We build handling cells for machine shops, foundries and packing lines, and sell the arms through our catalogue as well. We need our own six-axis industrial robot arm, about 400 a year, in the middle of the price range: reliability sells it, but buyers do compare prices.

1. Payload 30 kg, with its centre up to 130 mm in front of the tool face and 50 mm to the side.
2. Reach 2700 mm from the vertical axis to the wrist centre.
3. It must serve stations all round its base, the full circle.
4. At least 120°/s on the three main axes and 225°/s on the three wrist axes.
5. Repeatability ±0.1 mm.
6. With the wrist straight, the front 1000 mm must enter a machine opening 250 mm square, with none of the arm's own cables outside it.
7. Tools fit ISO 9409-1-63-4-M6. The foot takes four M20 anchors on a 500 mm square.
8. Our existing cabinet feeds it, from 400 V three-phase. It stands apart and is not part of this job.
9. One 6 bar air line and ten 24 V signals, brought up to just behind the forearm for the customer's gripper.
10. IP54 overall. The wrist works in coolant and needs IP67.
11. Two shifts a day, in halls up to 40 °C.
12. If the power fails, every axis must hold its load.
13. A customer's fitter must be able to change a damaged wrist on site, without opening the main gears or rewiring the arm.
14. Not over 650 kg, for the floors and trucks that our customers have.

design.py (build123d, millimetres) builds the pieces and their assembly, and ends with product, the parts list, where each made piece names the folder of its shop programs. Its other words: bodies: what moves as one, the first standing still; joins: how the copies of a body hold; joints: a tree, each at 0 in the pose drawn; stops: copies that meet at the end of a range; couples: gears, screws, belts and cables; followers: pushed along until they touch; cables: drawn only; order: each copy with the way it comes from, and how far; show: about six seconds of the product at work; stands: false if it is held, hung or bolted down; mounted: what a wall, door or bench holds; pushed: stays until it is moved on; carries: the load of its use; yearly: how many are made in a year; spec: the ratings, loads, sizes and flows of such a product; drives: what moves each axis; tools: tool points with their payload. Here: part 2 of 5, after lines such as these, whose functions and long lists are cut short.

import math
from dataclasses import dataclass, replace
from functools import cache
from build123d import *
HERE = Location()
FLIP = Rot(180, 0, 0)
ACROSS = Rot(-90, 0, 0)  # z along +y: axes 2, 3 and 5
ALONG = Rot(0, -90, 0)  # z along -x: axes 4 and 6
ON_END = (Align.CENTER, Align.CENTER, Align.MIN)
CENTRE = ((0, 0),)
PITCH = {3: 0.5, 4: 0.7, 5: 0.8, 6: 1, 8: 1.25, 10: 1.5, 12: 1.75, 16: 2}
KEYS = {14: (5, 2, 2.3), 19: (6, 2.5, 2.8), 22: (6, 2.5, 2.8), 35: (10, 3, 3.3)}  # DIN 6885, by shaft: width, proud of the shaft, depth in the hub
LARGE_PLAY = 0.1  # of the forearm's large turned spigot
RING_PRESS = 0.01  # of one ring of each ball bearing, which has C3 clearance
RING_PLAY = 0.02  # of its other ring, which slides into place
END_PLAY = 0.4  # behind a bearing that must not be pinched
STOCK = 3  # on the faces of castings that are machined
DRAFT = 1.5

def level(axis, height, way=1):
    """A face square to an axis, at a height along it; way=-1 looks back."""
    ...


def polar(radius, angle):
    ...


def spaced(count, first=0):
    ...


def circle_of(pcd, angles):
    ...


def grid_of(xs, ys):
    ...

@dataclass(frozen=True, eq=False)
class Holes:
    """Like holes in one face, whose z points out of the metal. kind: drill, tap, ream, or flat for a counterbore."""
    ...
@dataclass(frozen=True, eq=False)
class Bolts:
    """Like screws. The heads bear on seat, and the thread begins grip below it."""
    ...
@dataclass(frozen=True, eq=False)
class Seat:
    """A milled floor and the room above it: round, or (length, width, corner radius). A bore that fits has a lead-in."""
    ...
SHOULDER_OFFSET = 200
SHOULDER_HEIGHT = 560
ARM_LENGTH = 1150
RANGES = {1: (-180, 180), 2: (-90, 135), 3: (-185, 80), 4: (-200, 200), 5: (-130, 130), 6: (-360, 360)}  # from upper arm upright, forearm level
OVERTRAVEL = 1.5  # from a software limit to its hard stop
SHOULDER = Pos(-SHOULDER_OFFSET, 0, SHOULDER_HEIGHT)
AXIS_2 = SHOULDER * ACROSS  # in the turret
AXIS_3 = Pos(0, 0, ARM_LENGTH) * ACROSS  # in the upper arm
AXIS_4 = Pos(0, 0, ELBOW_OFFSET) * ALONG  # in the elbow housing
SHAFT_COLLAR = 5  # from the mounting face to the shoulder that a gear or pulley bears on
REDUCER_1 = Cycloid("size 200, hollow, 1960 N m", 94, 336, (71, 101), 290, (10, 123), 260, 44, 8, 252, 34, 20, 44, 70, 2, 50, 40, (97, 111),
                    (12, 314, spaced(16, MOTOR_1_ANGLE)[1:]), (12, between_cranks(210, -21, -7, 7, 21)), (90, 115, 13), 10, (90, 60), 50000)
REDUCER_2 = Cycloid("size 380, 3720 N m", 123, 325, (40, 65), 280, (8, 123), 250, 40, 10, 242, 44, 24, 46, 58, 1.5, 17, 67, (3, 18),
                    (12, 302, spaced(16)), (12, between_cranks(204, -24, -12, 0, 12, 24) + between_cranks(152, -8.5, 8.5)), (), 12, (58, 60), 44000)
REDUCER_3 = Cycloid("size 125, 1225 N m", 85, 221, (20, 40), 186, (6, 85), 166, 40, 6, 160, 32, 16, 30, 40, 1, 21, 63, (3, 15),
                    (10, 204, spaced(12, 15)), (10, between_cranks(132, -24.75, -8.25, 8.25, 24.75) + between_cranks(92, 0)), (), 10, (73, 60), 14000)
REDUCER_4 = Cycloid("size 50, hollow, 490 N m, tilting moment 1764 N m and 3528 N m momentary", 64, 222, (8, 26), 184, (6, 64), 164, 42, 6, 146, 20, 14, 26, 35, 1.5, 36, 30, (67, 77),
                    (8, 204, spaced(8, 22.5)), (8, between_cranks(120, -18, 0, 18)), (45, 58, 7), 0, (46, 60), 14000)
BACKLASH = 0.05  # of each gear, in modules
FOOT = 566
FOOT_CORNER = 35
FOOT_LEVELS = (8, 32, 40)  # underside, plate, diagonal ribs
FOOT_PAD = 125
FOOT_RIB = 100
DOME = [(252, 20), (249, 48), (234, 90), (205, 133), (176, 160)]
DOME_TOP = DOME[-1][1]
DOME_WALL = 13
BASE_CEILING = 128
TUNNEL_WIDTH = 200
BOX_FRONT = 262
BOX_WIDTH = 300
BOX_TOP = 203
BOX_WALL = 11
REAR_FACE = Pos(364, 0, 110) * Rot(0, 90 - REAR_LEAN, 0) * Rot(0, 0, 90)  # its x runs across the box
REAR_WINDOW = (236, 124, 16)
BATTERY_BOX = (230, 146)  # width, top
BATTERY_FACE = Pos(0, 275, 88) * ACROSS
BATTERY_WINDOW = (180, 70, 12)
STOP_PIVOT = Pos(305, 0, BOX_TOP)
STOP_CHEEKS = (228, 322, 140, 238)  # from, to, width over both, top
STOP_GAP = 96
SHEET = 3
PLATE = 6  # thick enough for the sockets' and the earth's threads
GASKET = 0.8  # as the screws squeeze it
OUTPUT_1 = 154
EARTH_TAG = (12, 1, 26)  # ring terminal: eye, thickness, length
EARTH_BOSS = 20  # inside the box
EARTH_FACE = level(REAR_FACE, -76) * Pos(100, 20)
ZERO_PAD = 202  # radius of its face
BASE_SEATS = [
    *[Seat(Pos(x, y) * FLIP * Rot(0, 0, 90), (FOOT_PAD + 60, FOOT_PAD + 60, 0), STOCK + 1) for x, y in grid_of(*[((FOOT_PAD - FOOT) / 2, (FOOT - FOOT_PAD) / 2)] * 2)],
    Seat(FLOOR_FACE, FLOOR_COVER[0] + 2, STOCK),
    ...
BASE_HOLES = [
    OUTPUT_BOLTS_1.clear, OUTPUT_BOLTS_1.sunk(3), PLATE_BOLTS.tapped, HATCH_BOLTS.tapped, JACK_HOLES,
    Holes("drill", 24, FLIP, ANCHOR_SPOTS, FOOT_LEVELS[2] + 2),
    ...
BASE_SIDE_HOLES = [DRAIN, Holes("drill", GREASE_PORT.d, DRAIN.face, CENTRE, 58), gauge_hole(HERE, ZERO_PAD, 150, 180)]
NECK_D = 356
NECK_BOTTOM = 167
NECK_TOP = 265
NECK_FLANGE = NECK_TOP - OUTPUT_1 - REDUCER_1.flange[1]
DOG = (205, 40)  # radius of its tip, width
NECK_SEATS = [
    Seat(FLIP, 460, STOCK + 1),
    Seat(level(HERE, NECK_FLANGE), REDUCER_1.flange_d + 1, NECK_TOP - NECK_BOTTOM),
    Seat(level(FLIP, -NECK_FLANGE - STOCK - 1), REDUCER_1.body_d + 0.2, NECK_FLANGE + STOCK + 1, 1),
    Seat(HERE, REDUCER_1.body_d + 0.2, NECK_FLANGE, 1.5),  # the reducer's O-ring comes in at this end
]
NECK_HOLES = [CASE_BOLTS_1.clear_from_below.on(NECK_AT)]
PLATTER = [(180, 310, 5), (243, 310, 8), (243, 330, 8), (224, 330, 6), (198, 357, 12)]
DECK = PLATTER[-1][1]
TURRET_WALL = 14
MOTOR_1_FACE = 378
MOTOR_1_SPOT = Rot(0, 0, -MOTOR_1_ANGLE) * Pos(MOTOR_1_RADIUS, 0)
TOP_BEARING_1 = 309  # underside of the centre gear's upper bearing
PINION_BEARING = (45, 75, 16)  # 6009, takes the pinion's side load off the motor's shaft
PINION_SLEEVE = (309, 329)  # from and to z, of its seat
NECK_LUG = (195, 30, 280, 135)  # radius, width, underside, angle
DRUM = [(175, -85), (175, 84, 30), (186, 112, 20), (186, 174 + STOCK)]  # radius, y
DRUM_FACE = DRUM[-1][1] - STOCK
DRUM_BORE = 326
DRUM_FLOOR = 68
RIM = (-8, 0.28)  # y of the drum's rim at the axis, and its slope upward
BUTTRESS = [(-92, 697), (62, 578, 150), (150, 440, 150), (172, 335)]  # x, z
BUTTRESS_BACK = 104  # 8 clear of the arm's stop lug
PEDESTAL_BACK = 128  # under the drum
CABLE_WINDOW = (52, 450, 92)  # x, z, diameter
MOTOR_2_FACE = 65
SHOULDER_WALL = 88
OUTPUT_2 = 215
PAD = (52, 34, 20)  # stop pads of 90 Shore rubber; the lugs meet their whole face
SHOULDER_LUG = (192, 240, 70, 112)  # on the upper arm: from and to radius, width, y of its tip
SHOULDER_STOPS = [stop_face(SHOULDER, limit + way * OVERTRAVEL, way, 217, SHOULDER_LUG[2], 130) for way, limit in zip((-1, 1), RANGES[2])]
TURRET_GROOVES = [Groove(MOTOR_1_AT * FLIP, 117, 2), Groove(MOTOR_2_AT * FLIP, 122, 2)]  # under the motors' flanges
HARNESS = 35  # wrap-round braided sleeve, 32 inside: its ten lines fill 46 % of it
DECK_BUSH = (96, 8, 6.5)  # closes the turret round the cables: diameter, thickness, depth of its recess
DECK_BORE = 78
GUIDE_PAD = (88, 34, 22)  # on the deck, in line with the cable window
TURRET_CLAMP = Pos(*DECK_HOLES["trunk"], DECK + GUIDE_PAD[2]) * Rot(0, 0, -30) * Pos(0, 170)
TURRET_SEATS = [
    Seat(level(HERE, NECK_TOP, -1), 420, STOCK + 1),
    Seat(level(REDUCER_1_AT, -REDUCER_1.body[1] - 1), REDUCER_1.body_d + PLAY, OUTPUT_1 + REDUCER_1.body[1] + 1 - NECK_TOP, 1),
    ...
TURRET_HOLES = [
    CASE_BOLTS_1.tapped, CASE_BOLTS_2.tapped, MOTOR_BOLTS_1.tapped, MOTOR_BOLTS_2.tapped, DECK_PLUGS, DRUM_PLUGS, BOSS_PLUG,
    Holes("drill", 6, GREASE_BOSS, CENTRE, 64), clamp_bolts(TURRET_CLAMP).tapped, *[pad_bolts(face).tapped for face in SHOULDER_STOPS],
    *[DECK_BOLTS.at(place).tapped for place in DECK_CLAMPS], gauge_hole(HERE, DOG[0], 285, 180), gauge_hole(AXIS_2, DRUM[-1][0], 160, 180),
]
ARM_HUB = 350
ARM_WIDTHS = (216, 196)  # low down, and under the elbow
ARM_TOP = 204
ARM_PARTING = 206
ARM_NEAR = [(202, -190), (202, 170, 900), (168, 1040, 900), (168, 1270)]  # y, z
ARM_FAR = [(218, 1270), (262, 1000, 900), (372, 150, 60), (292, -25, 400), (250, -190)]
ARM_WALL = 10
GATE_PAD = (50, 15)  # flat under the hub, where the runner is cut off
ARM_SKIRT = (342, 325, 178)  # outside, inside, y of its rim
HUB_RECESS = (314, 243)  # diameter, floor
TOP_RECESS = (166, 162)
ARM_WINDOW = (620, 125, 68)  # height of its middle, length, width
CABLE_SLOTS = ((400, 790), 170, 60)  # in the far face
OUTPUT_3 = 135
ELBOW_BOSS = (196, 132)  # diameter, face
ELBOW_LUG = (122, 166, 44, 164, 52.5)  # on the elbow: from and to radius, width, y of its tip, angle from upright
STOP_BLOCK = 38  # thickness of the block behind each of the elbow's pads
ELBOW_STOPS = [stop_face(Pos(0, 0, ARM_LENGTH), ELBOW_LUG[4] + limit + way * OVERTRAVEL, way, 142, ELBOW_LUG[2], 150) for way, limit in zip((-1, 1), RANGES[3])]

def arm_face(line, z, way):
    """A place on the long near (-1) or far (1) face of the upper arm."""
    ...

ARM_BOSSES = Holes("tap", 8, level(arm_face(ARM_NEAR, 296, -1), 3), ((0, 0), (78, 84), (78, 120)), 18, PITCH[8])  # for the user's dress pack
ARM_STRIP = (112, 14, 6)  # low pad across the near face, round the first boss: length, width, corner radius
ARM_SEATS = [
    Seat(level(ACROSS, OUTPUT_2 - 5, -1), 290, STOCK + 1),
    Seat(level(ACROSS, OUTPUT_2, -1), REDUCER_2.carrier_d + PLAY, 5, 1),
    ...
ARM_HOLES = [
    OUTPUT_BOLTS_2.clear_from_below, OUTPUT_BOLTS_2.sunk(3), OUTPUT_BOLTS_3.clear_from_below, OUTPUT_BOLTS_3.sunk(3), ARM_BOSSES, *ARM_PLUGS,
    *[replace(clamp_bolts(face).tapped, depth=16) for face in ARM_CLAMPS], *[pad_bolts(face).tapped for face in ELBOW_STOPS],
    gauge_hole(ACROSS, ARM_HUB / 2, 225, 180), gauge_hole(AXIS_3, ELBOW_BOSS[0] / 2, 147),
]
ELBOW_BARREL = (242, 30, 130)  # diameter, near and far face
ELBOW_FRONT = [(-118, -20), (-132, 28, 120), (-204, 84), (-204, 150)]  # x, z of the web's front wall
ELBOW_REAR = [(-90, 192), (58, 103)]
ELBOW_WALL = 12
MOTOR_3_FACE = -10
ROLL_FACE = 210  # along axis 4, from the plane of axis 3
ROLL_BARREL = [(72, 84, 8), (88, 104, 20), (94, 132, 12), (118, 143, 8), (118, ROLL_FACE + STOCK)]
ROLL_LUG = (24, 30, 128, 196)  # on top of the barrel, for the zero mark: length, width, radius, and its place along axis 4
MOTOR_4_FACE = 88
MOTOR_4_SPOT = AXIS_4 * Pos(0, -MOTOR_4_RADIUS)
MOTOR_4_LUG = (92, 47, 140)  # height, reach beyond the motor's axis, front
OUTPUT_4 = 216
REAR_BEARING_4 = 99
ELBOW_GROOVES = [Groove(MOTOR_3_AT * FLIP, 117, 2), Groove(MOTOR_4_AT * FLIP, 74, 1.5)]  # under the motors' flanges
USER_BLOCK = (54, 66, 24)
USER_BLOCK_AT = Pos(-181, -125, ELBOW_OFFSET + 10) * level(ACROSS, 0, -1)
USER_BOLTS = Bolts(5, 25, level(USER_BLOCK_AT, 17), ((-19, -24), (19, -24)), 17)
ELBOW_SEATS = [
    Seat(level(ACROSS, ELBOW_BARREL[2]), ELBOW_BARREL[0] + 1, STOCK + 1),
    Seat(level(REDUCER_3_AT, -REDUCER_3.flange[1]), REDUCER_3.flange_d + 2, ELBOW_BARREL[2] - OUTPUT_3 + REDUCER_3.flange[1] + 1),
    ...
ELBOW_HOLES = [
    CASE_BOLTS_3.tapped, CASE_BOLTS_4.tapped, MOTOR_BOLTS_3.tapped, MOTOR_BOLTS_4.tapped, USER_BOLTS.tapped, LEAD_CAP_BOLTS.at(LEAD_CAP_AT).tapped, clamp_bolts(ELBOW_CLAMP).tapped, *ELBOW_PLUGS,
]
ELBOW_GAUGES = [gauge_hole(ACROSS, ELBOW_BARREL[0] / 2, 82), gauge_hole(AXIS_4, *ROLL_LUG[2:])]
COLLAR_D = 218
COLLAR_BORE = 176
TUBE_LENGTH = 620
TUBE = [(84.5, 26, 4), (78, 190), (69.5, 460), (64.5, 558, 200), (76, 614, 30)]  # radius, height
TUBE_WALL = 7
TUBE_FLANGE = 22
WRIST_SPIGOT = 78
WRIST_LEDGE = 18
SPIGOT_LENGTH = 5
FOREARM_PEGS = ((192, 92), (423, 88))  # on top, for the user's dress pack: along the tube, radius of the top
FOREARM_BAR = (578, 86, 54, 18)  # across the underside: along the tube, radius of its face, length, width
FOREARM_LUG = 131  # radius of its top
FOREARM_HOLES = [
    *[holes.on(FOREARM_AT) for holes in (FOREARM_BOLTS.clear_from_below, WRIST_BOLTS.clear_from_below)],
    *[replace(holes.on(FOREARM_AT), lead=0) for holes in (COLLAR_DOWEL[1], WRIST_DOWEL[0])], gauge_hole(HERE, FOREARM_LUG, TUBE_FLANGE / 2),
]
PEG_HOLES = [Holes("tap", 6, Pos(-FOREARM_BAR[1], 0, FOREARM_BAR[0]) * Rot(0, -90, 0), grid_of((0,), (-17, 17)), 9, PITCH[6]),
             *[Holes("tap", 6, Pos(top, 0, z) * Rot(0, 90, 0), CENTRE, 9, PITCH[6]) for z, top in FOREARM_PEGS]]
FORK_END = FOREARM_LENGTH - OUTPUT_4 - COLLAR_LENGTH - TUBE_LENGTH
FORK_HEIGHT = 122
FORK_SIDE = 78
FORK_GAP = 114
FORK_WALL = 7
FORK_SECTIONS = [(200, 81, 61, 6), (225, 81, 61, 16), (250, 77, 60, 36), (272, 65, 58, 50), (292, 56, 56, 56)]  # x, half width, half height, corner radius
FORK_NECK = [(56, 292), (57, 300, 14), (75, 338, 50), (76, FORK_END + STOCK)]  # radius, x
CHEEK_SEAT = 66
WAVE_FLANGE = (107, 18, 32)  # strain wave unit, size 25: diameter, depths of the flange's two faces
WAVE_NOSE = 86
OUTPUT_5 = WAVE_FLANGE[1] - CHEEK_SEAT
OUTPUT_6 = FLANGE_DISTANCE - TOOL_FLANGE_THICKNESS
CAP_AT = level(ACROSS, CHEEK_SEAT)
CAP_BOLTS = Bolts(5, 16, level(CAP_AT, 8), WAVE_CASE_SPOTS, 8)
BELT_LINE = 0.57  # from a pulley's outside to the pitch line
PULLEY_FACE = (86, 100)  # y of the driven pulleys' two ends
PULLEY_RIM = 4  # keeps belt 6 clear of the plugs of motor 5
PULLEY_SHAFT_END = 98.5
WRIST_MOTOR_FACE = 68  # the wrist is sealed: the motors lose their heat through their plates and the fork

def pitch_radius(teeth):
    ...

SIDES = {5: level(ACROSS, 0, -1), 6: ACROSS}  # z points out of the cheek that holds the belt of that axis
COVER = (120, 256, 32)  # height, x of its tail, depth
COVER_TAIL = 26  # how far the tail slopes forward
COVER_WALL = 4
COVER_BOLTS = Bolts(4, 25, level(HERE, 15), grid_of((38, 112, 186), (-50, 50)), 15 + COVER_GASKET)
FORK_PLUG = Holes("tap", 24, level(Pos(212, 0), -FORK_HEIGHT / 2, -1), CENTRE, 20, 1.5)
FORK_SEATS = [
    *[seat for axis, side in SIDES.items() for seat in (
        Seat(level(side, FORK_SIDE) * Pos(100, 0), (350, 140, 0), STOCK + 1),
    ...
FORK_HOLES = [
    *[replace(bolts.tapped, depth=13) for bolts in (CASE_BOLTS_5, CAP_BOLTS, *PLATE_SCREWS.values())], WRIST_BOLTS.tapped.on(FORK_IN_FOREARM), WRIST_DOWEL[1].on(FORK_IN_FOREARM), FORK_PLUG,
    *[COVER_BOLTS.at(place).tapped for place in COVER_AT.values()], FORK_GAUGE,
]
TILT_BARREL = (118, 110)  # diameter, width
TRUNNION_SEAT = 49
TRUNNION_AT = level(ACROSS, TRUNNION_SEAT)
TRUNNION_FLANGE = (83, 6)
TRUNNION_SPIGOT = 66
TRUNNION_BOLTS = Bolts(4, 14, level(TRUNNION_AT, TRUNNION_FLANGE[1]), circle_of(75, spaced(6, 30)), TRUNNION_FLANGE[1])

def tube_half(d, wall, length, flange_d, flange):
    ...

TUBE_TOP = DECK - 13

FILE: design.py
CABLE_TUBE_1 = tube_half(REDUCER_1.bore, 4, TUBE_TOP - OUTPUT_1, 98, 6)
LINER = (58, 62.1, 68, 40)  # plastic, pressed into each end of that tube, so that the cables don't rub on steel: bore, outside, collar, length
TUBE_LINER = [(LINER[0] / 2, -LINER[3], -1), (LINER[1] / 2, -LINER[3], -0.5), (LINER[1] / 2, 0), (LINER[2] / 2, 0), (LINER[2] / 2, 3, -0.5), (LINER[0] / 2, 3, -1.5)]
CABLE_TUBE_4 = tube_half(REDUCER_4.bore, 3, OUTPUT_4 - ROLL_BARREL[0][1] + 4, 64, 5)
TUBE_BOLTS = {REDUCER_1: Bolts(5, 14, level(HERE, 6), circle_of(85, spaced(3, 60)), 6), REDUCER_4: Bolts(4, 12, level(HERE, 5), circle_of(52, spaced(3, 60)), 5)}

SUPPORT_BEARING = (40, 62, 12)  # 6908
SHAFT_BEARING = (15, 28, 7)  # 6902
SHAFT_SEAL = (17, 30, 7)  # keeps the mitre gears' grease from the belt
TRUNNION_SEAL = (45, 62, 8)  # keeps water from the support bearing, the belt and the motors
TRUNNION_LEAD = (42, 3)  # the cone that opens its lip: small diameter, length
CAP_NOSE = 6  # length of the cap's spigot; the seal is pressed in flush with its end
SUPPORT_SEAT = CHEEK_SEAT - CAP_NOSE + TRUNNION_SEAL[2] + 1  # y of the support bearing's inner end
JOURNAL = SUPPORT_BEARING[0] - RING_PLAY
JOURNAL_START = SUPPORT_SEAT - END_PLAY
CAP_BORE = SUPPORT_BEARING[1] - RING_PRESS
CAP_FLOOR = SUPPORT_SEAT - CHEEK_SEAT + SUPPORT_BEARING[2]
CAP_HEIGHT = CAP_FLOOR + 3
SHAFT_SEATS = (SHAFT_BEARING[0] + RING_PRESS, SHAFT_BEARING[1] + RING_PLAY)
CAP_SPIGOT = WAVE_NOSE - 0.2  # loose: the cap finds the line of reducer 5 before it is tightened
SHAFT_BEARINGS = (37, 66)  # y of their inner ends
SEAL_SEAT = 77
CIRCLIP = (29.4, 1.2, 1.3, 4.8)  # DIN 472, 28: groove, thickness, groove's width, depth of the lugs
WRIST_SHAFT = 14
MITRE = (2, 20, 36, 20.5)  # module, teeth, from the hub's back to the apex, length of the bore
SHIM = (14, 20, 1)
END_WASHER = (5.5, 18, 2)
SPACER = SHAFT_BEARINGS[1] - SHAFT_BEARINGS[0] - SHAFT_BEARING[2]
CLIP_SEAT = SHAFT_BEARINGS[1] + SHAFT_BEARING[2]
TRUNNION = [(r, y - TRUNNION_SEAT, *edge) for r, y, *edge in (
    (12.5, 35, -0.3), (18, 35, -1), (18, 44), (TRUNNION_SPIGOT / 2, 44, -0.5), (TRUNNION_SPIGOT / 2, TRUNNION_SEAT), (TRUNNION_FLANGE[0] / 2, TRUNNION_SEAT, -0.5),
    (TRUNNION_FLANGE[0] / 2, TRUNNION_SEAT + TRUNNION_FLANGE[1], -0.5), (TRUNNION_SEAL[0] / 2, TRUNNION_SEAT + TRUNNION_FLANGE[1]),
    (TRUNNION_SEAL[0] / 2, JOURNAL_START - TRUNNION_LEAD[1]), (TRUNNION_LEAD[0] / 2, JOURNAL_START), (JOURNAL / 2, JOURNAL_START),
    (JOURNAL / 2, PULLEY_FACE[0] - 1, -1), (SHAFT_SEAL[1] / 2, PULLEY_FACE[0] - 1, -0.5), (SHAFT_SEAL[1] / 2, SEAL_SEAT), (SHAFT_SEATS[1] / 2, SEAL_SEAT, -0.3),
    (SHAFT_SEATS[1] / 2, CLIP_SEAT + CIRCLIP[2]), (CIRCLIP[0] / 2, CLIP_SEAT + CIRCLIP[2]), (CIRCLIP[0] / 2, CLIP_SEAT), (SHAFT_SEATS[1] / 2, CLIP_SEAT), (SHAFT_SEATS[1] / 2, SHAFT_BEARINGS[0]), (12.5, SHAFT_BEARINGS[0]))]
TRUNNION_HOLES = [TRUNNION_BOLTS.clear.on(TRUNNION_AT)]
BEARING_CAP = [(CAP_BORE / 2, -CAP_NOSE, -0.5), (CAP_SPIGOT / 2, -CAP_NOSE, -0.5), (CAP_SPIGOT / 2, 0), (WAVE_FLANGE[0] / 2, 0, -0.5), (WAVE_FLANGE[0] / 2, CAP_BOLTS.grip, -0.5), (37, CAP_BOLTS.grip),
               (37, CAP_HEIGHT, -1), (28, CAP_HEIGHT), (28, CAP_FLOOR), (CAP_BORE / 2, CAP_FLOOR)]
BEARING_CAP_HOLES = [CAP_BOLTS.clear.on(CAP_AT)]
SHAFT_ENDS = (MITRE[2] - MITRE[3] + 0.5, PULLEY_SHAFT_END)
CROSS_SHAFT = [(r, y - SHAFT_ENDS[0], *edge) for r, y, *edge in (
    (0, SHAFT_ENDS[0]), (WRIST_SHAFT / 2 - 0.01, SHAFT_ENDS[0], -0.5), (WRIST_SHAFT / 2 - 0.01, SHAFT_BEARINGS[0] + 0.5), (SHAFT_SEATS[0] / 2, SHAFT_BEARINGS[0] + 1), (SHAFT_SEATS[0] / 2, CLIP_SEAT),
    (SHAFT_SEAL[0] / 2, CLIP_SEAT), (SHAFT_SEAL[0] / 2, PULLEY_FACE[0], -0.5), (WRIST_SHAFT / 2 - 0.01, PULLEY_FACE[0]), (WRIST_SHAFT / 2 - 0.01, SHAFT_ENDS[1], -0.5), (0, SHAFT_ENDS[1]))]
SHAFT_LENGTH = SHAFT_ENDS[1] - SHAFT_ENDS[0]
KEY_LENGTH = 10
SHAFT_KEYS = (6, SHAFT_LENGTH - KEY_LENGTH - 1.5)  # where the two keys begin
SHAFT_HOLES = [Holes("tap", 5, face, CENTRE, 12, PITCH[5]) for face in (FLIP, level(HERE, SHAFT_LENGTH))]
OUTER_SPACER = [(12, 0), (SHAFT_BEARING[1] / 2 - 0.05, 0, -0.3), (SHAFT_BEARING[1] / 2 - 0.05, SPACER, -0.3), (12, SPACER)]
INNER_SPACER = [(SHAFT_BEARING[0] / 2 + 0.05, 0, -0.3), (9.5, 0), (9.5, SPACER), (SHAFT_BEARING[0] / 2 + 0.05, SPACER, -0.3)]
WAVE_SHAFTS = {5: (PULLEY_FACE[0] + OUTPUT_5, PULLEY_SHAFT_END - PULLEY_FACE[0]), 6: (OUTPUT_6 - MITRE[2] - SHIM[2], MITRE[3] + SHIM[2] - 0.5)}  # depth of the shoulder, length beyond it
PULLEY_HUB = PULLEY_FACE[0] - WRIST_MOTOR_FACE - SHAFT_COLLAR  # of a motor's pulley


def pulley_rim(teeth):
    return round(pitch_radius(teeth) + 2)


def pulley_half(teeth, hub):
    rim, tip, end, bore = pulley_rim(teeth), pitch_radius(teeth) - BELT_LINE, hub + PULLEY_FACE[1] - PULLEY_FACE[0], WRIST_SHAFT / 2 + 0.01
    back = [(13, 0, -0.5), (13, hub)] if hub else []
    return [(bore, 0, -0.3), *back, (rim, hub), (rim, hub + PULLEY_RIM), (tip, hub + PULLEY_RIM), (tip, end), (bore, end, -0.3)]


# ---------------------------------------------------------------- connectors, battery and user block

HEAVY_SOCKET = (140, 43, 29, 5)  # size 24B bulkhead housing: length, width, height, flange
HEAVY_CUTOUT = (112, 35, 3)
PLATE_AT = level(REAR_FACE, GASKET)
HEAVY_SPOTS = grid_of((-30,), (32, -32))
HEAVY_AT = [level(PLATE_AT, PLATE + GASKET) * Pos(spot) for spot in HEAVY_SPOTS]
HEAVY_BOLTS = Bolts(4, 10, level(HERE, HEAVY_SOCKET[3]), grid_of((-65, 65), (-16, 16)), HEAVY_SOCKET[3] + GASKET)
AIR_INLET = Holes("tap", 16, level(PLATE_AT, PLATE), ((72, 30),), PLATE, 1)
UNION_LENGTH = 26  # of the air union's threaded barrel
EARTH_BOLT = Bolts(6, 8, level(PLATE_AT, -2 * EARTH_TAG[1], -1), ((72, 30),), 2 * EARTH_TAG[1])
RELIEF = (-113, -90, 30, 80, 100)  # bracket that takes the harness's pull and twist off the sockets: x of its toe, leg and end, depth, height
RELIEF_AT = PLATE_AT * FLIP
RELIEF_BOLTS = Bolts(5, 8, level(RELIEF_AT, SHEET), grid_of((-105,), (-32, 32)), SHEET)
LEADS = {"trunk": (HARNESS, -54, 0), "power 1": (11, -22, 32), "power 2": (14, 10, 32), "encoder 1": (7, -16, -32), "encoder 2": (7, 1, -32), "battery": (7, 18, -32)}  # diameter, x and y on the plate
RELIEF_SPOTS = [(x, -y, d) for d, x, y in LEADS.values()]
PLATE_HOLES = [holes.through(PLATE).on(PLATE_AT) for holes in (*[HEAVY_BOLTS.at(place).tapped for place in HEAVY_AT], AIR_INLET, EARTH_BOLT.tapped, RELIEF_BOLTS.tapped)]
HATCH_AT = level(BATTERY_FACE, GASKET)  # battery and board come out with the hatch
HATCH_INSIDE = HATCH_AT * FLIP
BOARD = (84, 56, 1.6)
BOARD_SPOTS = grid_of((-37, 37), (-23, 23))
BOARD_PLUGS = 28  # from its middle to the battery's socket, and the other way to the encoders'
STANDOFF = (4.2, 10)
BOARD_AT = level(HATCH_INSIDE, STANDOFF[1] - SHEET) * Pos(-42, 0)
BOARD_BOLTS = Bolts(3, 6, level(BOARD_AT, BOARD[2]), BOARD_SPOTS, BOARD[2])
BATTERY = (56, 58, 30, 3)  # holder with two C cells: length, width, height, ears
BATTERY_AT = HATCH_INSIDE * Pos(46, 0)
BATTERY_BOLTS = Bolts(3, 6, level(BATTERY_AT, BATTERY[3]), grid_of((-34, 34), (0,)), BATTERY[3])
STANDOFF_HOLES = Holes("drill", STANDOFF[0], level(BOARD_AT, SHEET - STANDOFF[1]), BOARD_SPOTS, SHEET + 1)
HATCH_HOLES = [BATTERY_BOLTS.tapped.on(HATCH_AT), STANDOFF_HOLES.on(HATCH_AT)]

USER_SOCKET = Holes("tap", 20, level(HERE, USER_BLOCK[2]), ((-2, -2),), USER_BLOCK[2] + 3, 1.5)
USER_TOP = Pos(0, USER_BLOCK[1] / 2) * Rot(-90, 0, 0)
AIR_PORTS = Holes("tap", 10, USER_TOP, ((-18, -15), (9, -15)), 9, 1)
AIR_PLUG = Holes("tap", 10, Pos(USER_BLOCK[0] / 2, 22, 15) * Rot(0, 90, 0), CENTRE, 9.6, 1)  # closes the cross drilling between the two ports
USER_SLEEVE = (7, 9, 10)  # rubber, round the socket's lead
USER_INLET = Holes("drill", USER_SLEEVE[1], USER_TOP, ((-4.5, -6.5),), 30)
USER_BLOCK_HOLES = [
    USER_BOLTS.clear.on(USER_BLOCK_AT), USER_BOLTS.sunk(USER_BLOCK[2] - USER_BOLTS.grip).on(USER_BLOCK_AT), USER_SOCKET, AIR_PORTS, AIR_PLUG, USER_INLET,
    replace(AIR_PLUG, kind="drill", d=5, depth=47),
]

# ---------------------------------------------------------------- features that many pieces share


def corners(points):
    """The points of an outline, with each chamfer drawn out."""
    drawn = []
    for before, (x, y, *edge), after in zip([points[-1], *points], points, [*points[1:], points[0]]):
        if edge and edge[0] < 0:
            drawn += [tuple(Vector(x, y) - (Vector(*other[:2]) - Vector(x, y)).normalized() * edge[0])[:2] for other in (before, after)]
        else:
            drawn.append((x, y, *edge))
    return drawn


def outline(points):
    """A sketch through points; a third number rounds that corner or, if negative, chamfers it."""
    points = corners(points)
    with BuildSketch(mode=Mode.PRIVATE) as sketch:
        Polygon(*[point[:2] for point in points], align=None)
        for x, y, radius in [point for point in points if len(point) > 2]:
            fillet(sketch.vertices().sort_by_distance((x, y, 0))[0], radius)
    return sketch.sketch


def turned(half, at=HERE, mode=Mode.ADD):
    """Revolves a half section of (radius, height) points about the z of a place."""
    return revolve(at * (Plane.XZ * outline(half)), Axis(at), mode=mode)


def solid_half(rim):
    """The half section of a solid of revolution with this outside."""
    return [(0, rim[0][1]), *rim, (0, rim[-1][1])]


def rod(d, start, end, at=HERE, mode=Mode.ADD):
    with Locations(level(at, start)):
        Cylinder(d / 2, end - start, align=ON_END, mode=mode)


def block(size, start, end, at=HERE, mode=Mode.ADD, taper=0):
    """A prism with round corners, (length, width, radius), along the z of a place."""
    with BuildSketch(mode=Mode.PRIVATE) as sketch:
        RectangleRounded(*size) if size[2] else Rectangle(*size[:2])
    extrude(level(at, start) * sketch.sketch, end - start, taper=taper, mode=mode)


def slab(sketch, near, far, mode=Mode.ADD):
    """Extrudes a side view, drawn in x and z, from y = near to y = far."""
    extrude(Plane.XZ.offset(-near) * sketch, far - near, dir=(0, 1, 0), mode=mode)


def mill(seats):
    for seat in seats:
        if isinstance(seat.size, tuple):
            block(seat.size, 0, seat.height, seat.floor, Mode.SUBTRACT)
        else:
            radius, top, lead = seat.size / 2, seat.height, seat.lead
            mouth = [(radius, top - lead), (radius + lead + 0.5, top + 0.5)] if lead else [(radius, top)]
            turned(solid_half([(radius, 0), *mouth]), seat.floor, Mode.SUBTRACT)


def cut_grooves(grooves):
    for groove in grooves:
        turned([(groove.radius + side * groove.width / 2, z) for side, z in ((-1, 1), (-1, -groove.depth), (1, -groove.depth), (1, 1))], groove.face, Mode.SUBTRACT)


def drill(groups):
    for holes in groups:
        wall = [(0, holes.above), (holes.d / 2, holes.above), (holes.d / 2, -holes.depth)]
        pilot = sorted({(holes.core / 2, -holes.depth), (holes.core / 2, -holes.core_depth)}, reverse=True) if holes.core < holes.d else []
        cutter = turned([*wall, *pilot, (0, -holes.core_depth - holes.point)], mode=Mode.PRIVATE)
        with Locations(holes.places):
            add(cutter, mode=Mode.SUBTRACT)


def keyway(shaft, start, end):
    """The broached slot in a hub, toward +x."""
    width, _, depth = KEYS[shaft]
    block((shaft / 2 + depth, width + 0.02, 0), start, end, Pos(shaft / 4 + depth / 2, 0), Mode.SUBTRACT)


def key_slot(shaft, start, end, mode=Mode.ADD):
    """A parallel key with round ends that lies in a shaft, toward +x, or its pocket."""
    width, proud, _ = KEYS[shaft]
    with BuildSketch(mode=Mode.PRIVATE) as sketch:
        SlotOverall(end - start, width)
    extrude(Pos(shaft / 2 + proud, 0, (start + end) / 2) * Rot(0, 90, 0) * sketch.sketch, -min(width, 8), mode=mode)


@cache
def gear_outline(module, teeth):
    """Involute teeth of 20 degrees, one of them on +x."""
    pitch = module * teeth / 2
    base, tip, root = pitch * math.cos(math.radians(20)), pitch + module, pitch - 1.25 * module
    foot = max(base, root)

    def half(radius):
        involute = [math.tan(angle) - angle for angle in (math.radians(20), math.acos(min(base / radius, 1)))]
        return math.degrees((math.pi / 2 - BACKLASH) / teeth + involute[0] - involute[1])

    edges = []
    for middle in spaced(teeth):
        for way in (-1, 1):
            edges.append(Edge.make_three_point_arc(*[polar(radius, middle + way * half(radius)) for radius in (foot, (foot + tip) / 2, tip)]))
            if foot > root:
                edges.append(Edge.make_line(*[polar(radius, middle + way * half(foot)) for radius in (root, foot)]))
        edges.append(Edge.make_three_point_arc(*[polar(tip, middle + way * half(tip)) for way in (-1, 0, 1)]))
        edges.append(Edge.make_three_point_arc(*[polar(root, middle + turn) for turn in (half(foot), 180 / teeth, 360 / teeth - half(foot))]))
    return Face(Wire.combine(edges)[0])


def cut_teeth(module, teeth, start, end):
    """Takes the gaps out of a blank that has the tip diameter."""
    gaps = Face(Wire.make_circle(module * (teeth / 2 + 2))) - gear_outline(module, teeth)
    extrude(Pos(0, 0, start) * gaps, end - start, dir=(0, 0, 1), mode=Mode.SUBTRACT)


# ---------------------------------------------------------------- castings: the outside as cast, the cored room, and the machined piece


def dome(inset, top):
    """The base's dome, or with an inset the room under it."""
    with BuildSketch(mode=Mode.PRIVATE) as half:
        with BuildLine():
            rim = Spline(*[(r - inset, z - inset * (z > 100) * 0.6) for r, z in DOME])
            Polyline(rim @ 1, (0, (rim @ 1).Y), (0, -STOCK), ((rim @ 0).X + 1, -STOCK), rim @ 0)
        make_face()
        with Locations((0, FOOT_LEVELS[0] + 4 - bool(inset) * 10)):
            Rectangle(FOOT, top - FOOT_LEVELS[0] - 4 + bool(inset) * 10, align=(Align.CENTER, Align.MIN), mode=Mode.INTERSECT)
    revolve(Plane.XZ * half.sketch, Axis.Z)


@cache
def base_outside():
    under, plate, rib = FOOT_LEVELS
    with BuildPart() as base:
        block((FOOT, FOOT, FOOT_CORNER), under, rib, taper=DRAFT)
        for angle in spaced(4):  # the plate lies lower between the diagonal ribs
            tip = FOOT_RIB / math.sqrt(2)
            field = outline([(tip, 0), (tip + FOOT, -FOOT), (tip + FOOT, FOOT)])
            extrude(Rot(0, 0, angle) * Pos(0, 0, plate) * field, rib, taper=-30, mode=Mode.SUBTRACT)
            inner, outer = FOOT / 2 - FOOT_PAD, FOOT / 2
            pad = outline([(inner, inner + 60, 10), (inner + 60, inner, 10), (outer, inner), (outer, outer, FOOT_CORNER), (inner, outer)])
            extrude(Rot(0, 0, angle) * level(HERE, under, -1) * pad, under + STOCK, taper=3)
        dome(0, DOME_TOP + 1)
        block((70, 40, 6), 100, DOME_TOP - 1, Pos(34 - ZERO_PAD, 0), taper=DRAFT)  # pad for the zero mark
        with BuildPart(mode=Mode.PRIVATE) as tunnel:
            block((BOX_FRONT - 100, TUNNEL_WIDTH + 8, 8), under + 2, BOX_TOP - 2, Pos(BOX_FRONT / 2 + 62, 0), taper=DRAFT)
            slab(outline([(90, 146), (BOX_FRONT + 30, BOX_TOP + 8), (90, BOX_TOP + 8)]), -BOX_WIDTH, BOX_WIDTH, Mode.SUBTRACT)
            turned(solid_half([(DOG[0] + 6, DOME_TOP - 2, 5), (DOG[0] + 9, BOX_TOP + 9)]), mode=Mode.SUBTRACT)
        add(tunnel.part)
        with BuildPart(mode=Mode.PRIVATE) as box:
            block((160, BOX_WIDTH + 8, 14), under, BOX_TOP, Pos(BOX_FRONT + 76, 0), taper=DRAFT)
            fillet(box.edges().group_by(Axis.Z)[-1], 6)
            split(bisect_by=Plane(level(REAR_FACE, STOCK)), keep=Keep.BOTTOM)
        add(box.part)
        start, end, width, top = STOP_CHEEKS
        cheek = outline([(start, 170), (end + 12, 170), (end, top, 6), (start + 2, top, 4)])
        extrude(Plane.XZ * cheek, width / 2, both=True)
        slab(outline([(start - 1, BOX_TOP + STOCK), (end + 20, BOX_TOP + STOCK), (end + 20, top + 1), (start - 1, top + 1)]), STOCK - STOP_GAP / 2, STOP_GAP / 2 - STOCK, Mode.SUBTRACT)
        with BuildPart(mode=Mode.PRIVATE) as battery_box:
            block((BATTERY_BOX[0] + 6, 170, 6), under + 2, BATTERY_BOX[1], Pos(0, 205), taper=DRAFT)
            fillet(battery_box.edges().group_by(Axis.Z)[-1], 4)
            split(bisect_by=Plane(level(BATTERY_FACE, STOCK)), keep=Keep.BOTTOM)
        add(battery_box.part)
        block((44, 60, 5), 139, DOME_TOP + 2, Pos(0, -200), Mode.SUBTRACT, taper=-5)  # notch for the drain plug
        turned(solid_half([(REDUCER_1.carrier_d / 2 - STOCK, OUTPUT_1 + STOCK), (REDUCER_1.carrier_d / 2 - STOCK + 0.5, DOME_TOP + 2)]), mode=Mode.SUBTRACT)
    return base.part


@cache
def base_room():
    floor = FOOT_LEVELS[0] + BOX_WALL + 2
    with BuildPart() as room:
        dome(DOME_WALL, BASE_CEILING)
        rod(112, BASE_CEILING - 1, DOME_TOP + 5)
        way = outline([(150, floor), (BOX_FRONT + 40, floor), (BOX_FRONT + 40, BOX_TOP - BOX_WALL - 3), (BOX_FRONT + 8, BOX_TOP - BOX_WALL - 3, 8), (DOG[0] + 26, BOX_TOP - 28, 8), (DOG[0] + 20, 146, 8), (172, 146, 8), (150, 120)])
        slab(way, BOX_WALL - TUNNEL_WIDTH / 2, TUNNEL_WIDTH / 2 - BOX_WALL)
        with BuildPart(mode=Mode.PRIVATE) as box:
            block((140, BOX_WIDTH - 2 * BOX_WALL, 8), floor + 1, BOX_TOP - BOX_WALL - 1, Pos(BOX_FRONT + BOX_WALL + 70, 0))
            split(bisect_by=Plane(level(REAR_FACE, -18)), keep=Keep.BOTTOM)
        add(box.part)
        rod(40, -46, 0, STOP_PIVOT, Mode.SUBTRACT)
        rod(EARTH_BOSS, -20, STOCK, EARTH_FACE, Mode.SUBTRACT)
        block(REAR_WINDOW, -24, STOCK + 2, REAR_FACE)
        block((BATTERY_BOX[0] - 2 * BOX_WALL, 98, 8), -170, -15, BATTERY_FACE * Pos(0, 4))
        block(BATTERY_WINDOW, -20, STOCK + 2, BATTERY_FACE)
    return room.part


def make_base():
    with BuildPart() as base:
        add(base_outside())
        add(base_room(), mode=Mode.SUBTRACT)
        mill(BASE_SEATS)
        drill([*BASE_HOLES, *BASE_SIDE_HOLES])
    return base.part


@cache
def neck_casting():
    """Upside down: z runs from the turret toward the base."""
    height, inside = NECK_TOP - NECK_BOTTOM, REDUCER_1.flange_d / 2 - 2
    with BuildPart() as neck:
        turned(solid_half([(NECK_D / 2 + 2, -STOCK), (NECK_D / 2 - 0.5, height, 2)]))
        block((44, DOG[1] + 4, 4), -STOCK, height - 4, Pos(20.5 - DOG[0], 0), taper=DRAFT)
        turned(solid_half([(REDUCER_1.body_d / 2 - STOCK, -STOCK - 1), (REDUCER_1.body_d / 2 - STOCK + 0.5, NECK_FLANGE + STOCK), (inside - 1, NECK_FLANGE + STOCK, 3), (inside + 1.5, height + 1)]), mode=Mode.SUBTRACT)
    return neck.part


def make_neck_ring():
    with BuildPart() as neck:
        add(neck_casting())
        mill(NECK_SEATS)
        drill(NECK_HOLES)
    return neck.part


def stop_block(face, inward):
    """The cast lug behind a stop pad; it runs on toward the axis, into its link."""
    block((PAD[0] + inward, PAD[1] + 6, 5), -40, 0, face * Pos(-inward / 2, 0))

@cache
def turret_outside():
    bore, web = DRUM_BORE / 2, [(x - 8, z - 9, *edge) for x, z, *edge in BUTTRESS[:-1]] + [(BUTTRESS[-1][0] - 12, DECK - 4)]
    with BuildPart() as turret:
        turned(solid_half([(NECK_D / 2 + 1, NECK_TOP - STOCK), *PLATTER]))
        turned(solid_half([(56, NECK_TOP + 4, 8), (58, DECK - 30)]), MOTOR_1_SPOT)  # round the pinion
        block((50, DOG[1] + 12, 5), NECK_TOP + 2, PLATTER[0][1] + 4, Pos(25 - DOG[0], 0))
        radius, width, under, angle = NECK_LUG
        block((30, width, 4), under, PLATTER[0][1] + 4, Rot(0, 0, angle) * Pos(radius - 15, 0))
        block((*GUIDE_PAD[:2], 6), 0, GUIDE_PAD[2] + 6, TURRET_CLAMP * Pos(0, 5) * FLIP, taper=-DRAFT)
        block((138, 138, 18), DECK - 30, MOTOR_1_FACE + STOCK, MOTOR_1_SPOT)
        block((46, 34, 8), DECK - 32, MOTOR_1_FACE + STOCK, MOTOR_1_SPOT * Rot(0, 0, 45) * Pos(89, 0))
        for angle in (-45, 225):
            rod(34, DECK - 30, MOTOR_1_FACE - 1, MOTOR_1_SPOT * Pos(*polar(84, angle)))
        with BuildPart(mode=Mode.PRIVATE) as drum:
            slab(outline([(-300, 314), (-300, 470), (-SHOULDER_OFFSET, 640), *BUTTRESS, (BUTTRESS[-1][0], 314)]), DRUM[0][1] + 2, BUTTRESS_BACK)
            slab(outline([(-300, 314), (-300, 470), (-70, 470), (-70, 314)]), BUTTRESS_BACK, PEDESTAL_BACK)
            turned(solid_half([(240, 313), (252, 350, 40), (330, 440), (330, 740)]), mode=Mode.INTERSECT)
            turned(solid_half(DRUM), AXIS_2)
            with BuildSketch(mode=Mode.PRIVATE) as pocket:
                add(outline([(-SHOULDER_OFFSET, 640), *web, (-70, DECK - 4), (-70, 470)]))
            slab(pocket.sketch, DRUM[0][1] - 1, DRUM_FLOOR, Mode.SUBTRACT)
            turned(solid_half([(bore, DRUM[0][1] - 1), (bore, DRUM_FLOOR, 6)]), AXIS_2, Mode.SUBTRACT)
            rod(270, MOTOR_2_FACE - STOCK, DRUM_FLOOR + 1, AXIS_2)
            with BuildSketch(mode=Mode.PRIVATE) as far_pocket:
                add(pocket.sketch)
                with Locations((-SHOULDER_OFFSET, SHOULDER_HEIGHT)):
                    Circle(DRUM[-1][0] + 1, mode=Mode.SUBTRACT)
            slab(far_pocket.sketch, SHOULDER_WALL - 4, BUTTRESS_BACK + 1, Mode.SUBTRACT)
            split(bisect_by=Plane(SHOULDER.position + Vector(0, RIM[0], 0), z_dir=(0, 1, -RIM[1])))
            plan = outline([(-74, -120), (-74, 14, 20), (40, DRUM_FLOOR - 10), (260, DRUM_FLOOR - 10), (260, -120)])  # room round axis 1
            extrude(Pos(0, 0, 300) * plan, 500, mode=Mode.SUBTRACT)
            rod(CABLE_WINDOW[2], DRUM_FLOOR - 1, SHOULDER_WALL, Pos(CABLE_WINDOW[0], 0, CABLE_WINDOW[1]) * ACROSS, Mode.SUBTRACT)
        add(drum.part)
        for face in SHOULDER_STOPS:
            stop_block(face, 40)
    return turret.part


@cache
def turret_rooms():
    """The gear rooms of axes 1 and 2, and the pocket under the drum."""
    pilot, ceiling, boss = REDUCER_1.body_d / 2 - STOCK, DECK - TURRET_WALL - 2, TOP_BEARING_1 - STOCK
    with BuildPart() as first:
        turned([(0, NECK_TOP - STOCK - 2), (pilot, NECK_TOP - STOCK - 2), (pilot, 297, 3), (166, 297, 5), (166, 324, 5), (206, 324, 3), (191, ceiling, 5), (70, ceiling, 5), (70, boss),
                (54.5, boss), (54.5, TOP_BEARING_1 + 10), (42, TOP_BEARING_1 + 10), (42, TOP_BEARING_1 + 24), (DECK_BORE / 2, TOP_BEARING_1 + 24), (DECK_BORE / 2, DECK - DECK_BUSH[2]),
                (DECK_BUSH[0] / 2, DECK - DECK_BUSH[2]), (DECK_BUSH[0] / 2, DECK + 2), (0, DECK + 2)])
        (low, high), cored = PINION_SLEEVE, PINION_BEARING[1] / 2 - STOCK
        turned(solid_half([(48, low, 3), (52, ceiling + 2)]), MOTOR_1_SPOT, Mode.SUBTRACT)
        turned(solid_half([(39, 280, 4), (39, low), (cored, low), (cored, high), (44, high), (44, ceiling), (56, DECK - 2), (56, MOTOR_1_FACE - 14), (52, MOTOR_1_FACE - 10), (52, MOTOR_1_FACE + STOCK + 2)]), MOTOR_1_SPOT)
    pilot, seat = REDUCER_2.body_d / 2 - STOCK, OUTPUT_2 - REDUCER_2.flange[1] + STOCK
    with BuildPart() as second:
        turned(solid_half([(54, MOTOR_2_FACE - STOCK - 2), (54, SHOULDER_WALL), (162, SHOULDER_WALL, 6), (167, 119, 6), (pilot, 119), (pilot, seat),
                           (REDUCER_2.flange_d / 2 - 2, seat, 3), (REDUCER_2.flange_d / 2 - 2, DRUM_FACE + STOCK + 2)]), AXIS_2)
    with BuildPart() as pocket:
        slab(outline([(-290, DECK + 1), (-86, DECK + 1), (-86, 470), (-290, 470)]), -60, PEDESTAL_BACK + 60)
        turned(solid_half([(240, 350), (318, 440), (318, 480)]), mode=Mode.INTERSECT)
        turned(solid_half([(r + 0.5, *rest) for r, *rest in DRUM[:-1]] + [(DRUM[-1][0] + 0.5, PEDESTAL_BACK + 70)]), AXIS_2, Mode.SUBTRACT)
        block((130, 70, 0), -70, 20, SHOULDER_STOPS[1] * Pos(-15, 0), Mode.SUBTRACT)
        split(bisect_by=Plane(SHOULDER.position + Vector(0, RIM[0] + TURRET_WALL, 0), z_dir=(0, 1, -RIM[1])))
    return first.part, second.part, pocket.part


def make_turret():
    with BuildPart() as turret:
        add(turret_outside())
        add(turret_rooms(), mode=Mode.SUBTRACT)
        mill(TURRET_SEATS)
        cut_grooves(TURRET_GROOVES)
        drill(TURRET_HOLES)
    return turret.part


@cache
def arm_outside():
    low, high = (width / 2 for width in ARM_WIDTHS)
    with BuildSketch() as side:
        Circle(ARM_HUB / 2)
        add(outline([(-low, 0), (low, 0), (high, ARM_LENGTH), (-high, ARM_LENGTH)]))
        with Locations((0, ARM_LENGTH)):
            Circle(ARM_TOP / 2)
        fillet(side.vertices().filter_by_position(Axis.Y, 50, 200), 160)
        fillet(side.vertices().filter_by_position(Axis.Y, ARM_LENGTH - 60, ARM_LENGTH - 5), 300)
    with BuildPart() as arm:
        parting = Plane.XZ.offset(-ARM_PARTING) * side.sketch
        extrude(parting, 50, taper=DRAFT)
        extrude(-parting.face(), 180, taper=DRAFT)
        extrude(Plane.YZ * outline([*ARM_NEAR, *ARM_FAR]), ARM_HUB, both=True, mode=Mode.INTERSECT)
        for way, radius in ((1, 10), (-1, 3)):
            flat = [face for face in arm.faces() if way * face.normal_at().Y > 0.5]
            edges = [edge for face in flat for edge in face.edges() if sum(edge in other.edges() for other in flat) == 1]
            fillet(edges, radius)
        outer, inner, rim = ARM_SKIRT
        turned(solid_half([(outer / 2, rim, 2), (outer / 2 + 0.7, ARM_PARTING - 1)]), ACROSS)
        turned(solid_half([(inner / 2 + 1, rim - 1), (inner / 2, OUTPUT_2 - 5 - STOCK, 4)]), ACROSS, Mode.SUBTRACT)
        turned(solid_half([(ELBOW_BOSS[0] / 2 - 1, ELBOW_BOSS[1] - STOCK), (ELBOW_BOSS[0] / 2, ARM_NEAR[-1][0] + 2)]), AXIS_3)
        for axis, (d, floor) in ((ACROSS, HUB_RECESS), (AXIS_3, TOP_RECESS)):
            turned(solid_half([(d / 2, floor, 5), (d / 2 + 4, floor + 150)]), axis, Mode.SUBTRACT)
        turned(solid_half([(REDUCER_2.carrier_d / 2 - STOCK, OUTPUT_2 - 10), (REDUCER_2.carrier_d / 2 - STOCK, OUTPUT_2 - STOCK, 2)]), ACROSS, Mode.SUBTRACT)
        for axis, face in ((ACROSS, OUTPUT_2), (AXIS_3, OUTPUT_3)):  # room for the head of the input gear's screw
            turned(solid_half([(25, face - 10), (23, face + 9, 3)]), axis, Mode.SUBTRACT)
        block((GATE_PAD[0], 20, 2), 0, GATE_PAD[1], level(ACROSS, ARM_PARTING) * Pos(0, ARM_HUB / 2 - 10), taper=1)
        start, end, width, tip = SHOULDER_LUG
        block((width + 4, end - start + 4, 8), 0, ARM_PARTING - tip, level(Pos(0, 0, (start + end) / 2) * ACROSS, ARM_PARTING, -1), taper=DRAFT)
        for face in ELBOW_STOPS:
            back = level(face, -STOP_BLOCK / 2) * Pos(-2, 0)
            root = Plane(Vector(back.position.X, ARM_NEAR[-1][0] + 8, back.position.Z), Plane(face).x_dir, (0, -1, 0))
            block((PAD[0] + 8, STOP_BLOCK, 4), 0, ARM_NEAR[-1][0] + 8 - ELBOW_BOSS[1] - 1, Location(root))
        for place in ARM_BOSSES.places:
            turned(solid_half([(13, -5), (9, 0)]), place)
        block(ARM_STRIP, -4, -1, ARM_BOSSES.face, taper=15)
    return arm.part


@cache
def arm_room():
    low, high = (width / 2 - ARM_WALL - 2 for width in ARM_WIDTHS)
    start, end = HUB_RECESS[0] / 2 + 20, ARM_LENGTH - TOP_RECESS[0] / 2 - 18
    with BuildPart() as room:
        sections = []
        for z, half in ((start, low - 2), (end, high + 1)):
            near, far = arm_face(ARM_NEAR, z, -1).position.Y + ARM_WALL, arm_face(ARM_FAR, z, 1).position.Y - ARM_WALL - 1
            sections.append(Pos(0, 0, z) * outline([(-half - 1, near, 8), (half + 1, near, 8), (half - 2, far, 8), (2 - half, far, 8)]))
        loft(sections)
        with Locations((0, ARM_PARTING, start)):  # the wall is thicker under the stop lug
            Box(SHOULDER_LUG[2] + 40, 44, 2 * (SHOULDER_LUG[1] + 20 - start), mode=Mode.SUBTRACT)
        height, length, width = ARM_WINDOW
        block((width, length, width / 2 - 0.5), -ARM_WALL - 6, 4, arm_face(ARM_NEAR, height, -1))
        heights, length, width = CABLE_SLOTS
        for z in heights:
            block((width, length, width / 2 - 0.5), -ARM_WALL - 6, 4, arm_face(ARM_FAR, z, 1))
    return room.part


def make_upper_arm():
    with BuildPart() as arm:
        add(arm_outside())
        add(arm_room(), mode=Mode.SUBTRACT)
        mill(ARM_SEATS)
        drill(ARM_HOLES)
    return arm.part


@cache
def elbow_outside():
    d, near, far = ELBOW_BARREL
    web = [*ELBOW_FRONT, *ELBOW_REAR]
    inside = [(x + ELBOW_WALL, z + 5, *edge) for x, z, *edge in ELBOW_FRONT] + [(x - 5, z - ELBOW_WALL) for x, z in ELBOW_REAR]
    with BuildPart() as elbow:
        slab(outline(web), -70, far - 2)
        slab(outline(inside), -71, far - 2 - ELBOW_WALL, Mode.SUBTRACT)
        slab(outline([(-92, 60), (70, 60), (70, 200), (-92, 200)]), -71, near + 14, Mode.SUBTRACT)
        extrude(Plane.YZ * outline([(near + 6, -30), (near + 4, 0, 60), (-72, 110), (-72, -30)]), 220, both=True, mode=Mode.SUBTRACT)  # the front wall flares up to axis 4
        slab(outline(web) & outline([(-210, 130), (-210, 200), (-140, 200), (-140, 130)]), 96, far - 4)  # fills the wedge between the web and the barrel of axis 4
        turned(solid_half([(d / 2, near, 12), (d / 2, far + STOCK)]), ACROSS)
        block((138, 138, 16), MOTOR_3_FACE - STOCK, near + 1, ACROSS)
        for x, y in circle_of(172, (45, 135)):
            turned(solid_half([(14, 8, 5), (16, near + 1)]), ACROSS * Pos(x, y))
        turned(solid_half(ROLL_BARREL), AXIS_4)
        height, reach, front = MOTOR_4_LUG
        block((height, 2 * reach, 12), MOTOR_4_FACE - STOCK, front + 11, MOTOR_4_SPOT)
        block((USER_BLOCK[0] + 2, USER_BLOCK[1] + 4, 6), -24, STOCK, USER_BLOCK_AT)
        length, width, top, along = ROLL_LUG
        block((length, width, 4), top - 16, top, level(AXIS_4, along) * Rot(0, 90, 0))
        start, end, width, tip, angle = ELBOW_LUG
        block((width, end - start, 4), far - 2 * ELBOW_WALL, tip, Rot(0, -angle, 0) * Pos(0, 0, (start + end) / 2) * ACROSS)
    return elbow.part


@cache
def elbow_rooms():
    """The gear rooms of axes 3 and 4."""
    pilot, seat = REDUCER_3.body_d / 2 - STOCK, OUTPUT_3 - REDUCER_3.flange[1] + STOCK
    with BuildPart() as third:
        turned(solid_half([(52, MOTOR_3_FACE - STOCK - 2), (52, MOTOR_3_FACE + 10), (57, MOTOR_3_FACE + 14), (57, 43, 4), (108, 43, 6), (108, 69, 5), (pilot, 69), (pilot, seat),
                           (REDUCER_3.flange_d / 2 - 2, seat, 3), (REDUCER_3.flange_d / 2 - 2, ELBOW_BARREL[2] + STOCK + 2)]), ACROSS)
    pilot, seat, boss = REDUCER_4.body_d / 2 - STOCK, OUTPUT_4 - REDUCER_4.flange[1] + STOCK, REAR_BEARING_4 + REDUCER_4.centre_bearing[2] + STOCK
    with BuildPart() as fourth:
        turned(solid_half([(20, ROLL_BARREL[0][1] - 2), (20, REAR_BEARING_4 - 5), (23, REAR_BEARING_4 - 5), (23, boss), (38, boss), (38, 104, 2), (71, 104, 4), (79, 130), (81, 146, 4), (101, 149, 4),
                           (101, 164, 4), (pilot, 164), (pilot, seat), (REDUCER_4.flange_d / 2 - 2, seat, 3), (REDUCER_4.flange_d / 2 - 2, ROLL_FACE + STOCK + 2)]), AXIS_4)
        turned(solid_half([(32, MOTOR_4_FACE - STOCK - 2), (32, MOTOR_4_FACE + 12), (36, MOTOR_4_FACE + 13), (34, MOTOR_4_LUG[2] + 1, 6)]), MOTOR_4_SPOT)
    return third.part, fourth.part


def make_elbow_housing():
    with BuildPart() as elbow:
        add(elbow_outside())
        add(elbow_rooms(), mode=Mode.SUBTRACT)
        mill(ELBOW_SEATS)
        cut_grooves(ELBOW_GROOVES)
        drill([*ELBOW_HOLES, *ELBOW_GAUGES])
    return elbow.part


@cache
def forearm_outside():
    with BuildPart() as forearm:
        turned(solid_half([(COLLAR_BORE / 2 + STOCK, -SPIGOT_LENGTH - 2), (COLLAR_BORE / 2 + STOCK + 1, -2), (COLLAR_D / 2, -1.5), (COLLAR_D / 2, TUBE_FLANGE + STOCK, 7), *TUBE, (TUBE[-1][0], TUBE_LENGTH + 1.5),
                           (WRIST_SPIGOT / 2 + STOCK + 1, TUBE_LENGTH + 2.5), (WRIST_SPIGOT / 2 + STOCK, TUBE_LENGTH + SPIGOT_LENGTH + 2)]))
        for z, top in FOREARM_PEGS:
            turned(solid_half([(14, -34), (9, 0, 2)]), Pos(top, 0, z) * Rot(0, 90, 0))
        z, face, length, width = FOREARM_BAR
        for side in (HERE, FLIP):
            block((36, width, 4), 0, length / 2, Pos(18 - face, 0, z) * ACROSS * side, taper=DRAFT)
        for way in (1, -1):  # lug for the zero mark and a dress pack
            extrude(Plane((0, 0, 0), (1, 0, 0), (0, way, 0)) * outline([(100, -way * 1), (FOREARM_LUG, -way * 1, 3), (FOREARM_LUG, -way * 21, 3), (100, -way * 21)]), 16, taper=2)
    return forearm.part


@cache
def forearm_room():
    ledge = TUBE_LENGTH - WRIST_LEDGE - 2
    with BuildPart() as room:
        turned(solid_half([(TUBE[0][0] - TUBE_WALL, -SPIGOT_LENGTH - 4), *[(r - TUBE_WALL, z) for r, z, *_ in TUBE[:3]], (58, TUBE[3][1], 200), (67, ledge, 4), (31, ledge), (31, TUBE_LENGTH + SPIGOT_LENGTH + 4)]))
    return room.part


TUBE_BORE = 68
LEDGE_FACE = 107  # turned, under the heads of the wrist's screws
ROOT_CUT = [(0, -10), (0, -SPIGOT_LENGTH), (COLLAR_BORE / 2 - LARGE_PLAY / 2, -SPIGOT_LENGTH, -1), (COLLAR_BORE / 2 - LARGE_PLAY / 2, 0), (135, 0), (135, -10)]
HEAD_CUT = [(90, TUBE_FLANGE), (112, TUBE_FLANGE), (112, TUBE_FLANGE + 6), (90, TUBE_FLANGE + 6)]
TIP_CUT = [(0, TUBE_LENGTH - WRIST_LEDGE - 4), (LEDGE_FACE / 2, TUBE_LENGTH - WRIST_LEDGE - 4), (LEDGE_FACE / 2, TUBE_LENGTH - WRIST_LEDGE), (TUBE_BORE / 2, TUBE_LENGTH - WRIST_LEDGE),
           (TUBE_BORE / 2, TUBE_LENGTH + SPIGOT_LENGTH, -1), (WRIST_SPIGOT / 2, TUBE_LENGTH + SPIGOT_LENGTH, -1), (WRIST_SPIGOT / 2, TUBE_LENGTH), (80, TUBE_LENGTH), (80, TUBE_LENGTH + 10), (0, TUBE_LENGTH + 10)]


def make_forearm():
    with BuildPart() as forearm:
        add(forearm_outside())
        add(forearm_room(), mode=Mode.SUBTRACT)
        for cut in (ROOT_CUT, HEAD_CUT, TIP_CUT):
            turned(cut, mode=Mode.SUBTRACT)
        drill([*FOREARM_HOLES, *PEG_HOLES])
    return forearm.part


def fork_section(x, wide, high, radius):
    """A rectangle with round corners across x; at its roundest a circle, in as many edges."""
    edges = []
    for y, z in ((1, 1), (-1, 1), (-1, -1), (1, -1)):
        angles = (8, 45, 82) if radius == wide else (0, 45, 90)
        points = [(x, y * (wide - radius + a), z * (high - radius + b)) for a, b in (polar(radius, angle) for angle in angles)]
        edges.append(Edge.make_three_point_arc(*points[:: y * z]))
    for k, (y, z) in enumerate(((0, 1), (-1, 0), (0, -1), (1, 0))):
        start, end = edges[k] @ 1, edges[(k + 1) % 4] @ 0
        edges.append(Edge.make_three_point_arc(start, (x, y * wide, z * high), end) if radius == wide else Edge.make_line(start, end))
    return Face(Wire([edges[k // 2 + 4 * (k % 2)] for k in range(8)]))


def fork_gap(grown):
    """The room that the tilt housing sweeps between the cheeks."""
    with BuildPart(mode=Mode.PRIVATE) as gap:
        rod(TILT_BARREL[0] + 10 + 2 * grown, -FORK_GAP / 2 - grown, FORK_GAP / 2 + grown, ACROSS)
        x, z = polar(110, 180 - RANGES[5][1] - OVERTRAVEL)
        slab(outline([(0, 0), (x, z), (-80, z), (-80, -z), (x, -z)]), -FORK_GAP / 2 - grown, FORK_GAP / 2 + grown)
        for limit in RANGES[5]:
            rod(FORK_GAP - 2 + 2 * grown, 0, 150, Rot(0, -limit - math.copysign(OVERTRAVEL, limit), 0) * ALONG)
    return gap.part


@cache
def fork_outside():
    start, wide, high, radius = FORK_SECTIONS[0]
    with BuildPart() as fork:
        with BuildSketch(mode=Mode.PRIVATE) as side:
            Circle(high)
            Rectangle(start, 2 * high, align=(Align.MIN, Align.CENTER))
        slab(side.sketch, -wide, wide)
        fillet([edge for edge in fork.edges() if abs(edge.center().Y) > wide - 1 and edge.center().X < start - 1], radius)
        loft([fork_section(*section) for section in FORK_SECTIONS])
        turned(solid_half(FORK_NECK), Rot(0, 90, 0) * Rot(0, 0, 8))
        with BuildSketch(mode=Mode.PRIVATE) as tail:
            add(cover_outline(0))
            split(bisect_by=Plane.YZ.offset(start - 10))
        for side in SIDES.values():  # the covers' faces run on over the taper, under the whole of each gasket
            extrude(level(side, FORK_GAP / 2 - 7) * tail.sketch, FORK_SIDE + STOCK - 0.5 - FORK_GAP / 2 + 7)
        add(fork_gap(0), mode=Mode.SUBTRACT)
    return fork.part


@cache
def fork_room():
    """For the motors and their leads."""
    inside = FORK_GAP / 2 + 1
    with BuildPart() as room:
        block((FORK_HEIGHT - 2 * FORK_WALL, 2 * inside, 8), 70, FORK_SECTIONS[1][0], Rot(0, 90, 0))
        add(fork_gap(FORK_WALL), mode=Mode.SUBTRACT)
        loft([fork_section(FORK_SECTIONS[1][0], inside, FORK_HEIGHT / 2 - FORK_WALL, 8), fork_section(250, inside, 51, 26), fork_section(272, 54, 50, 42), fork_section(292, 49, 49, 49)])
        turned(solid_half([(49, 292), (50, 302, 14), (68, 341, 40), (68, FORK_END - 26, 5), (32, FORK_END - 26), (32, FORK_END + STOCK + 2)]), Rot(0, 90, 0) * Rot(0, 0, 8))
        rod(40, -17, 0, FORK_PLUG.face, Mode.SUBTRACT)
        rod(FORK_PLUG.core - 2 * STOCK, -FORK_PLUG.depth, 1, FORK_PLUG.face)  # the plug's boss is cored through
        block((132, 64, 5), -FORK_SIDE - STOCK - 2, FORK_SIDE + STOCK + 2, ACROSS * Pos(176, 0))
        rod(WAVE_NOSE - 2 * STOCK, -FORK_SIDE - STOCK - 2, FORK_SIDE + STOCK + 2, ACROSS)
        for side in SIDES.values():  # each cheek is hollow under its cover
            rod(WAVE_FLANGE[0] - 5, CHEEK_SEAT + STOCK, FORK_SIDE + STOCK + 2, side)
            block((100, 80, 6), CHEEK_SEAT + STOCK + 2, FORK_SIDE + STOCK + 2, side * Pos(70, 0))
    return room.part


def make_wrist_fork():
    with BuildPart() as fork:
        add(fork_outside())
        add(fork_room(), mode=Mode.SUBTRACT)
        mill(FORK_SEATS)
        drill(FORK_HOLES)
    return fork.part


def cover_outline(inset, tail=0):
    half, end = COVER[0] / 2 - inset, COVER[1] - inset - tail
    with BuildSketch(mode=Mode.PRIVATE) as sketch:
        Circle(half)
        add(outline([(0, -half), (end, -half, 52 - inset - tail / 2), (end, half, 52 - inset - tail / 2), (0, half)]))
    return sketch.sketch


@cache
def cover_room():
    depth = COVER[2]
    with BuildPart() as room:
        loft([Pos(0, 0, -STOCK) * cover_outline(COVER_WALL), Pos(0, 0, depth - COVER_WALL) * cover_outline(COVER_WALL + 1.5, COVER_TAIL - 2)])
        fillet(room.edges().group_by(Axis.Z)[-1], 7)
        for x, y in COVER_BOLTS.spots:
            block((13, 26, 6), -STOCK - 1, depth, Pos(x, y + math.copysign(6.5, y)), Mode.SUBTRACT, taper=-DRAFT)
    return room.part


@cache
def cover_outside():
    with BuildPart() as cover:
        loft([Pos(0, 0, 1 - STOCK) * cover_outline(0, -1.5), Pos(0, 0, COVER[2]) * cover_outline(1.5, COVER_TAIL)])
        fillet(cover.edges().group_by(Axis.Z)[-1], 10)
    return cover.part


COVER_SEATS = [Seat(FLIP * Pos(100, 0), (340, 140, 0), STOCK + 1)]
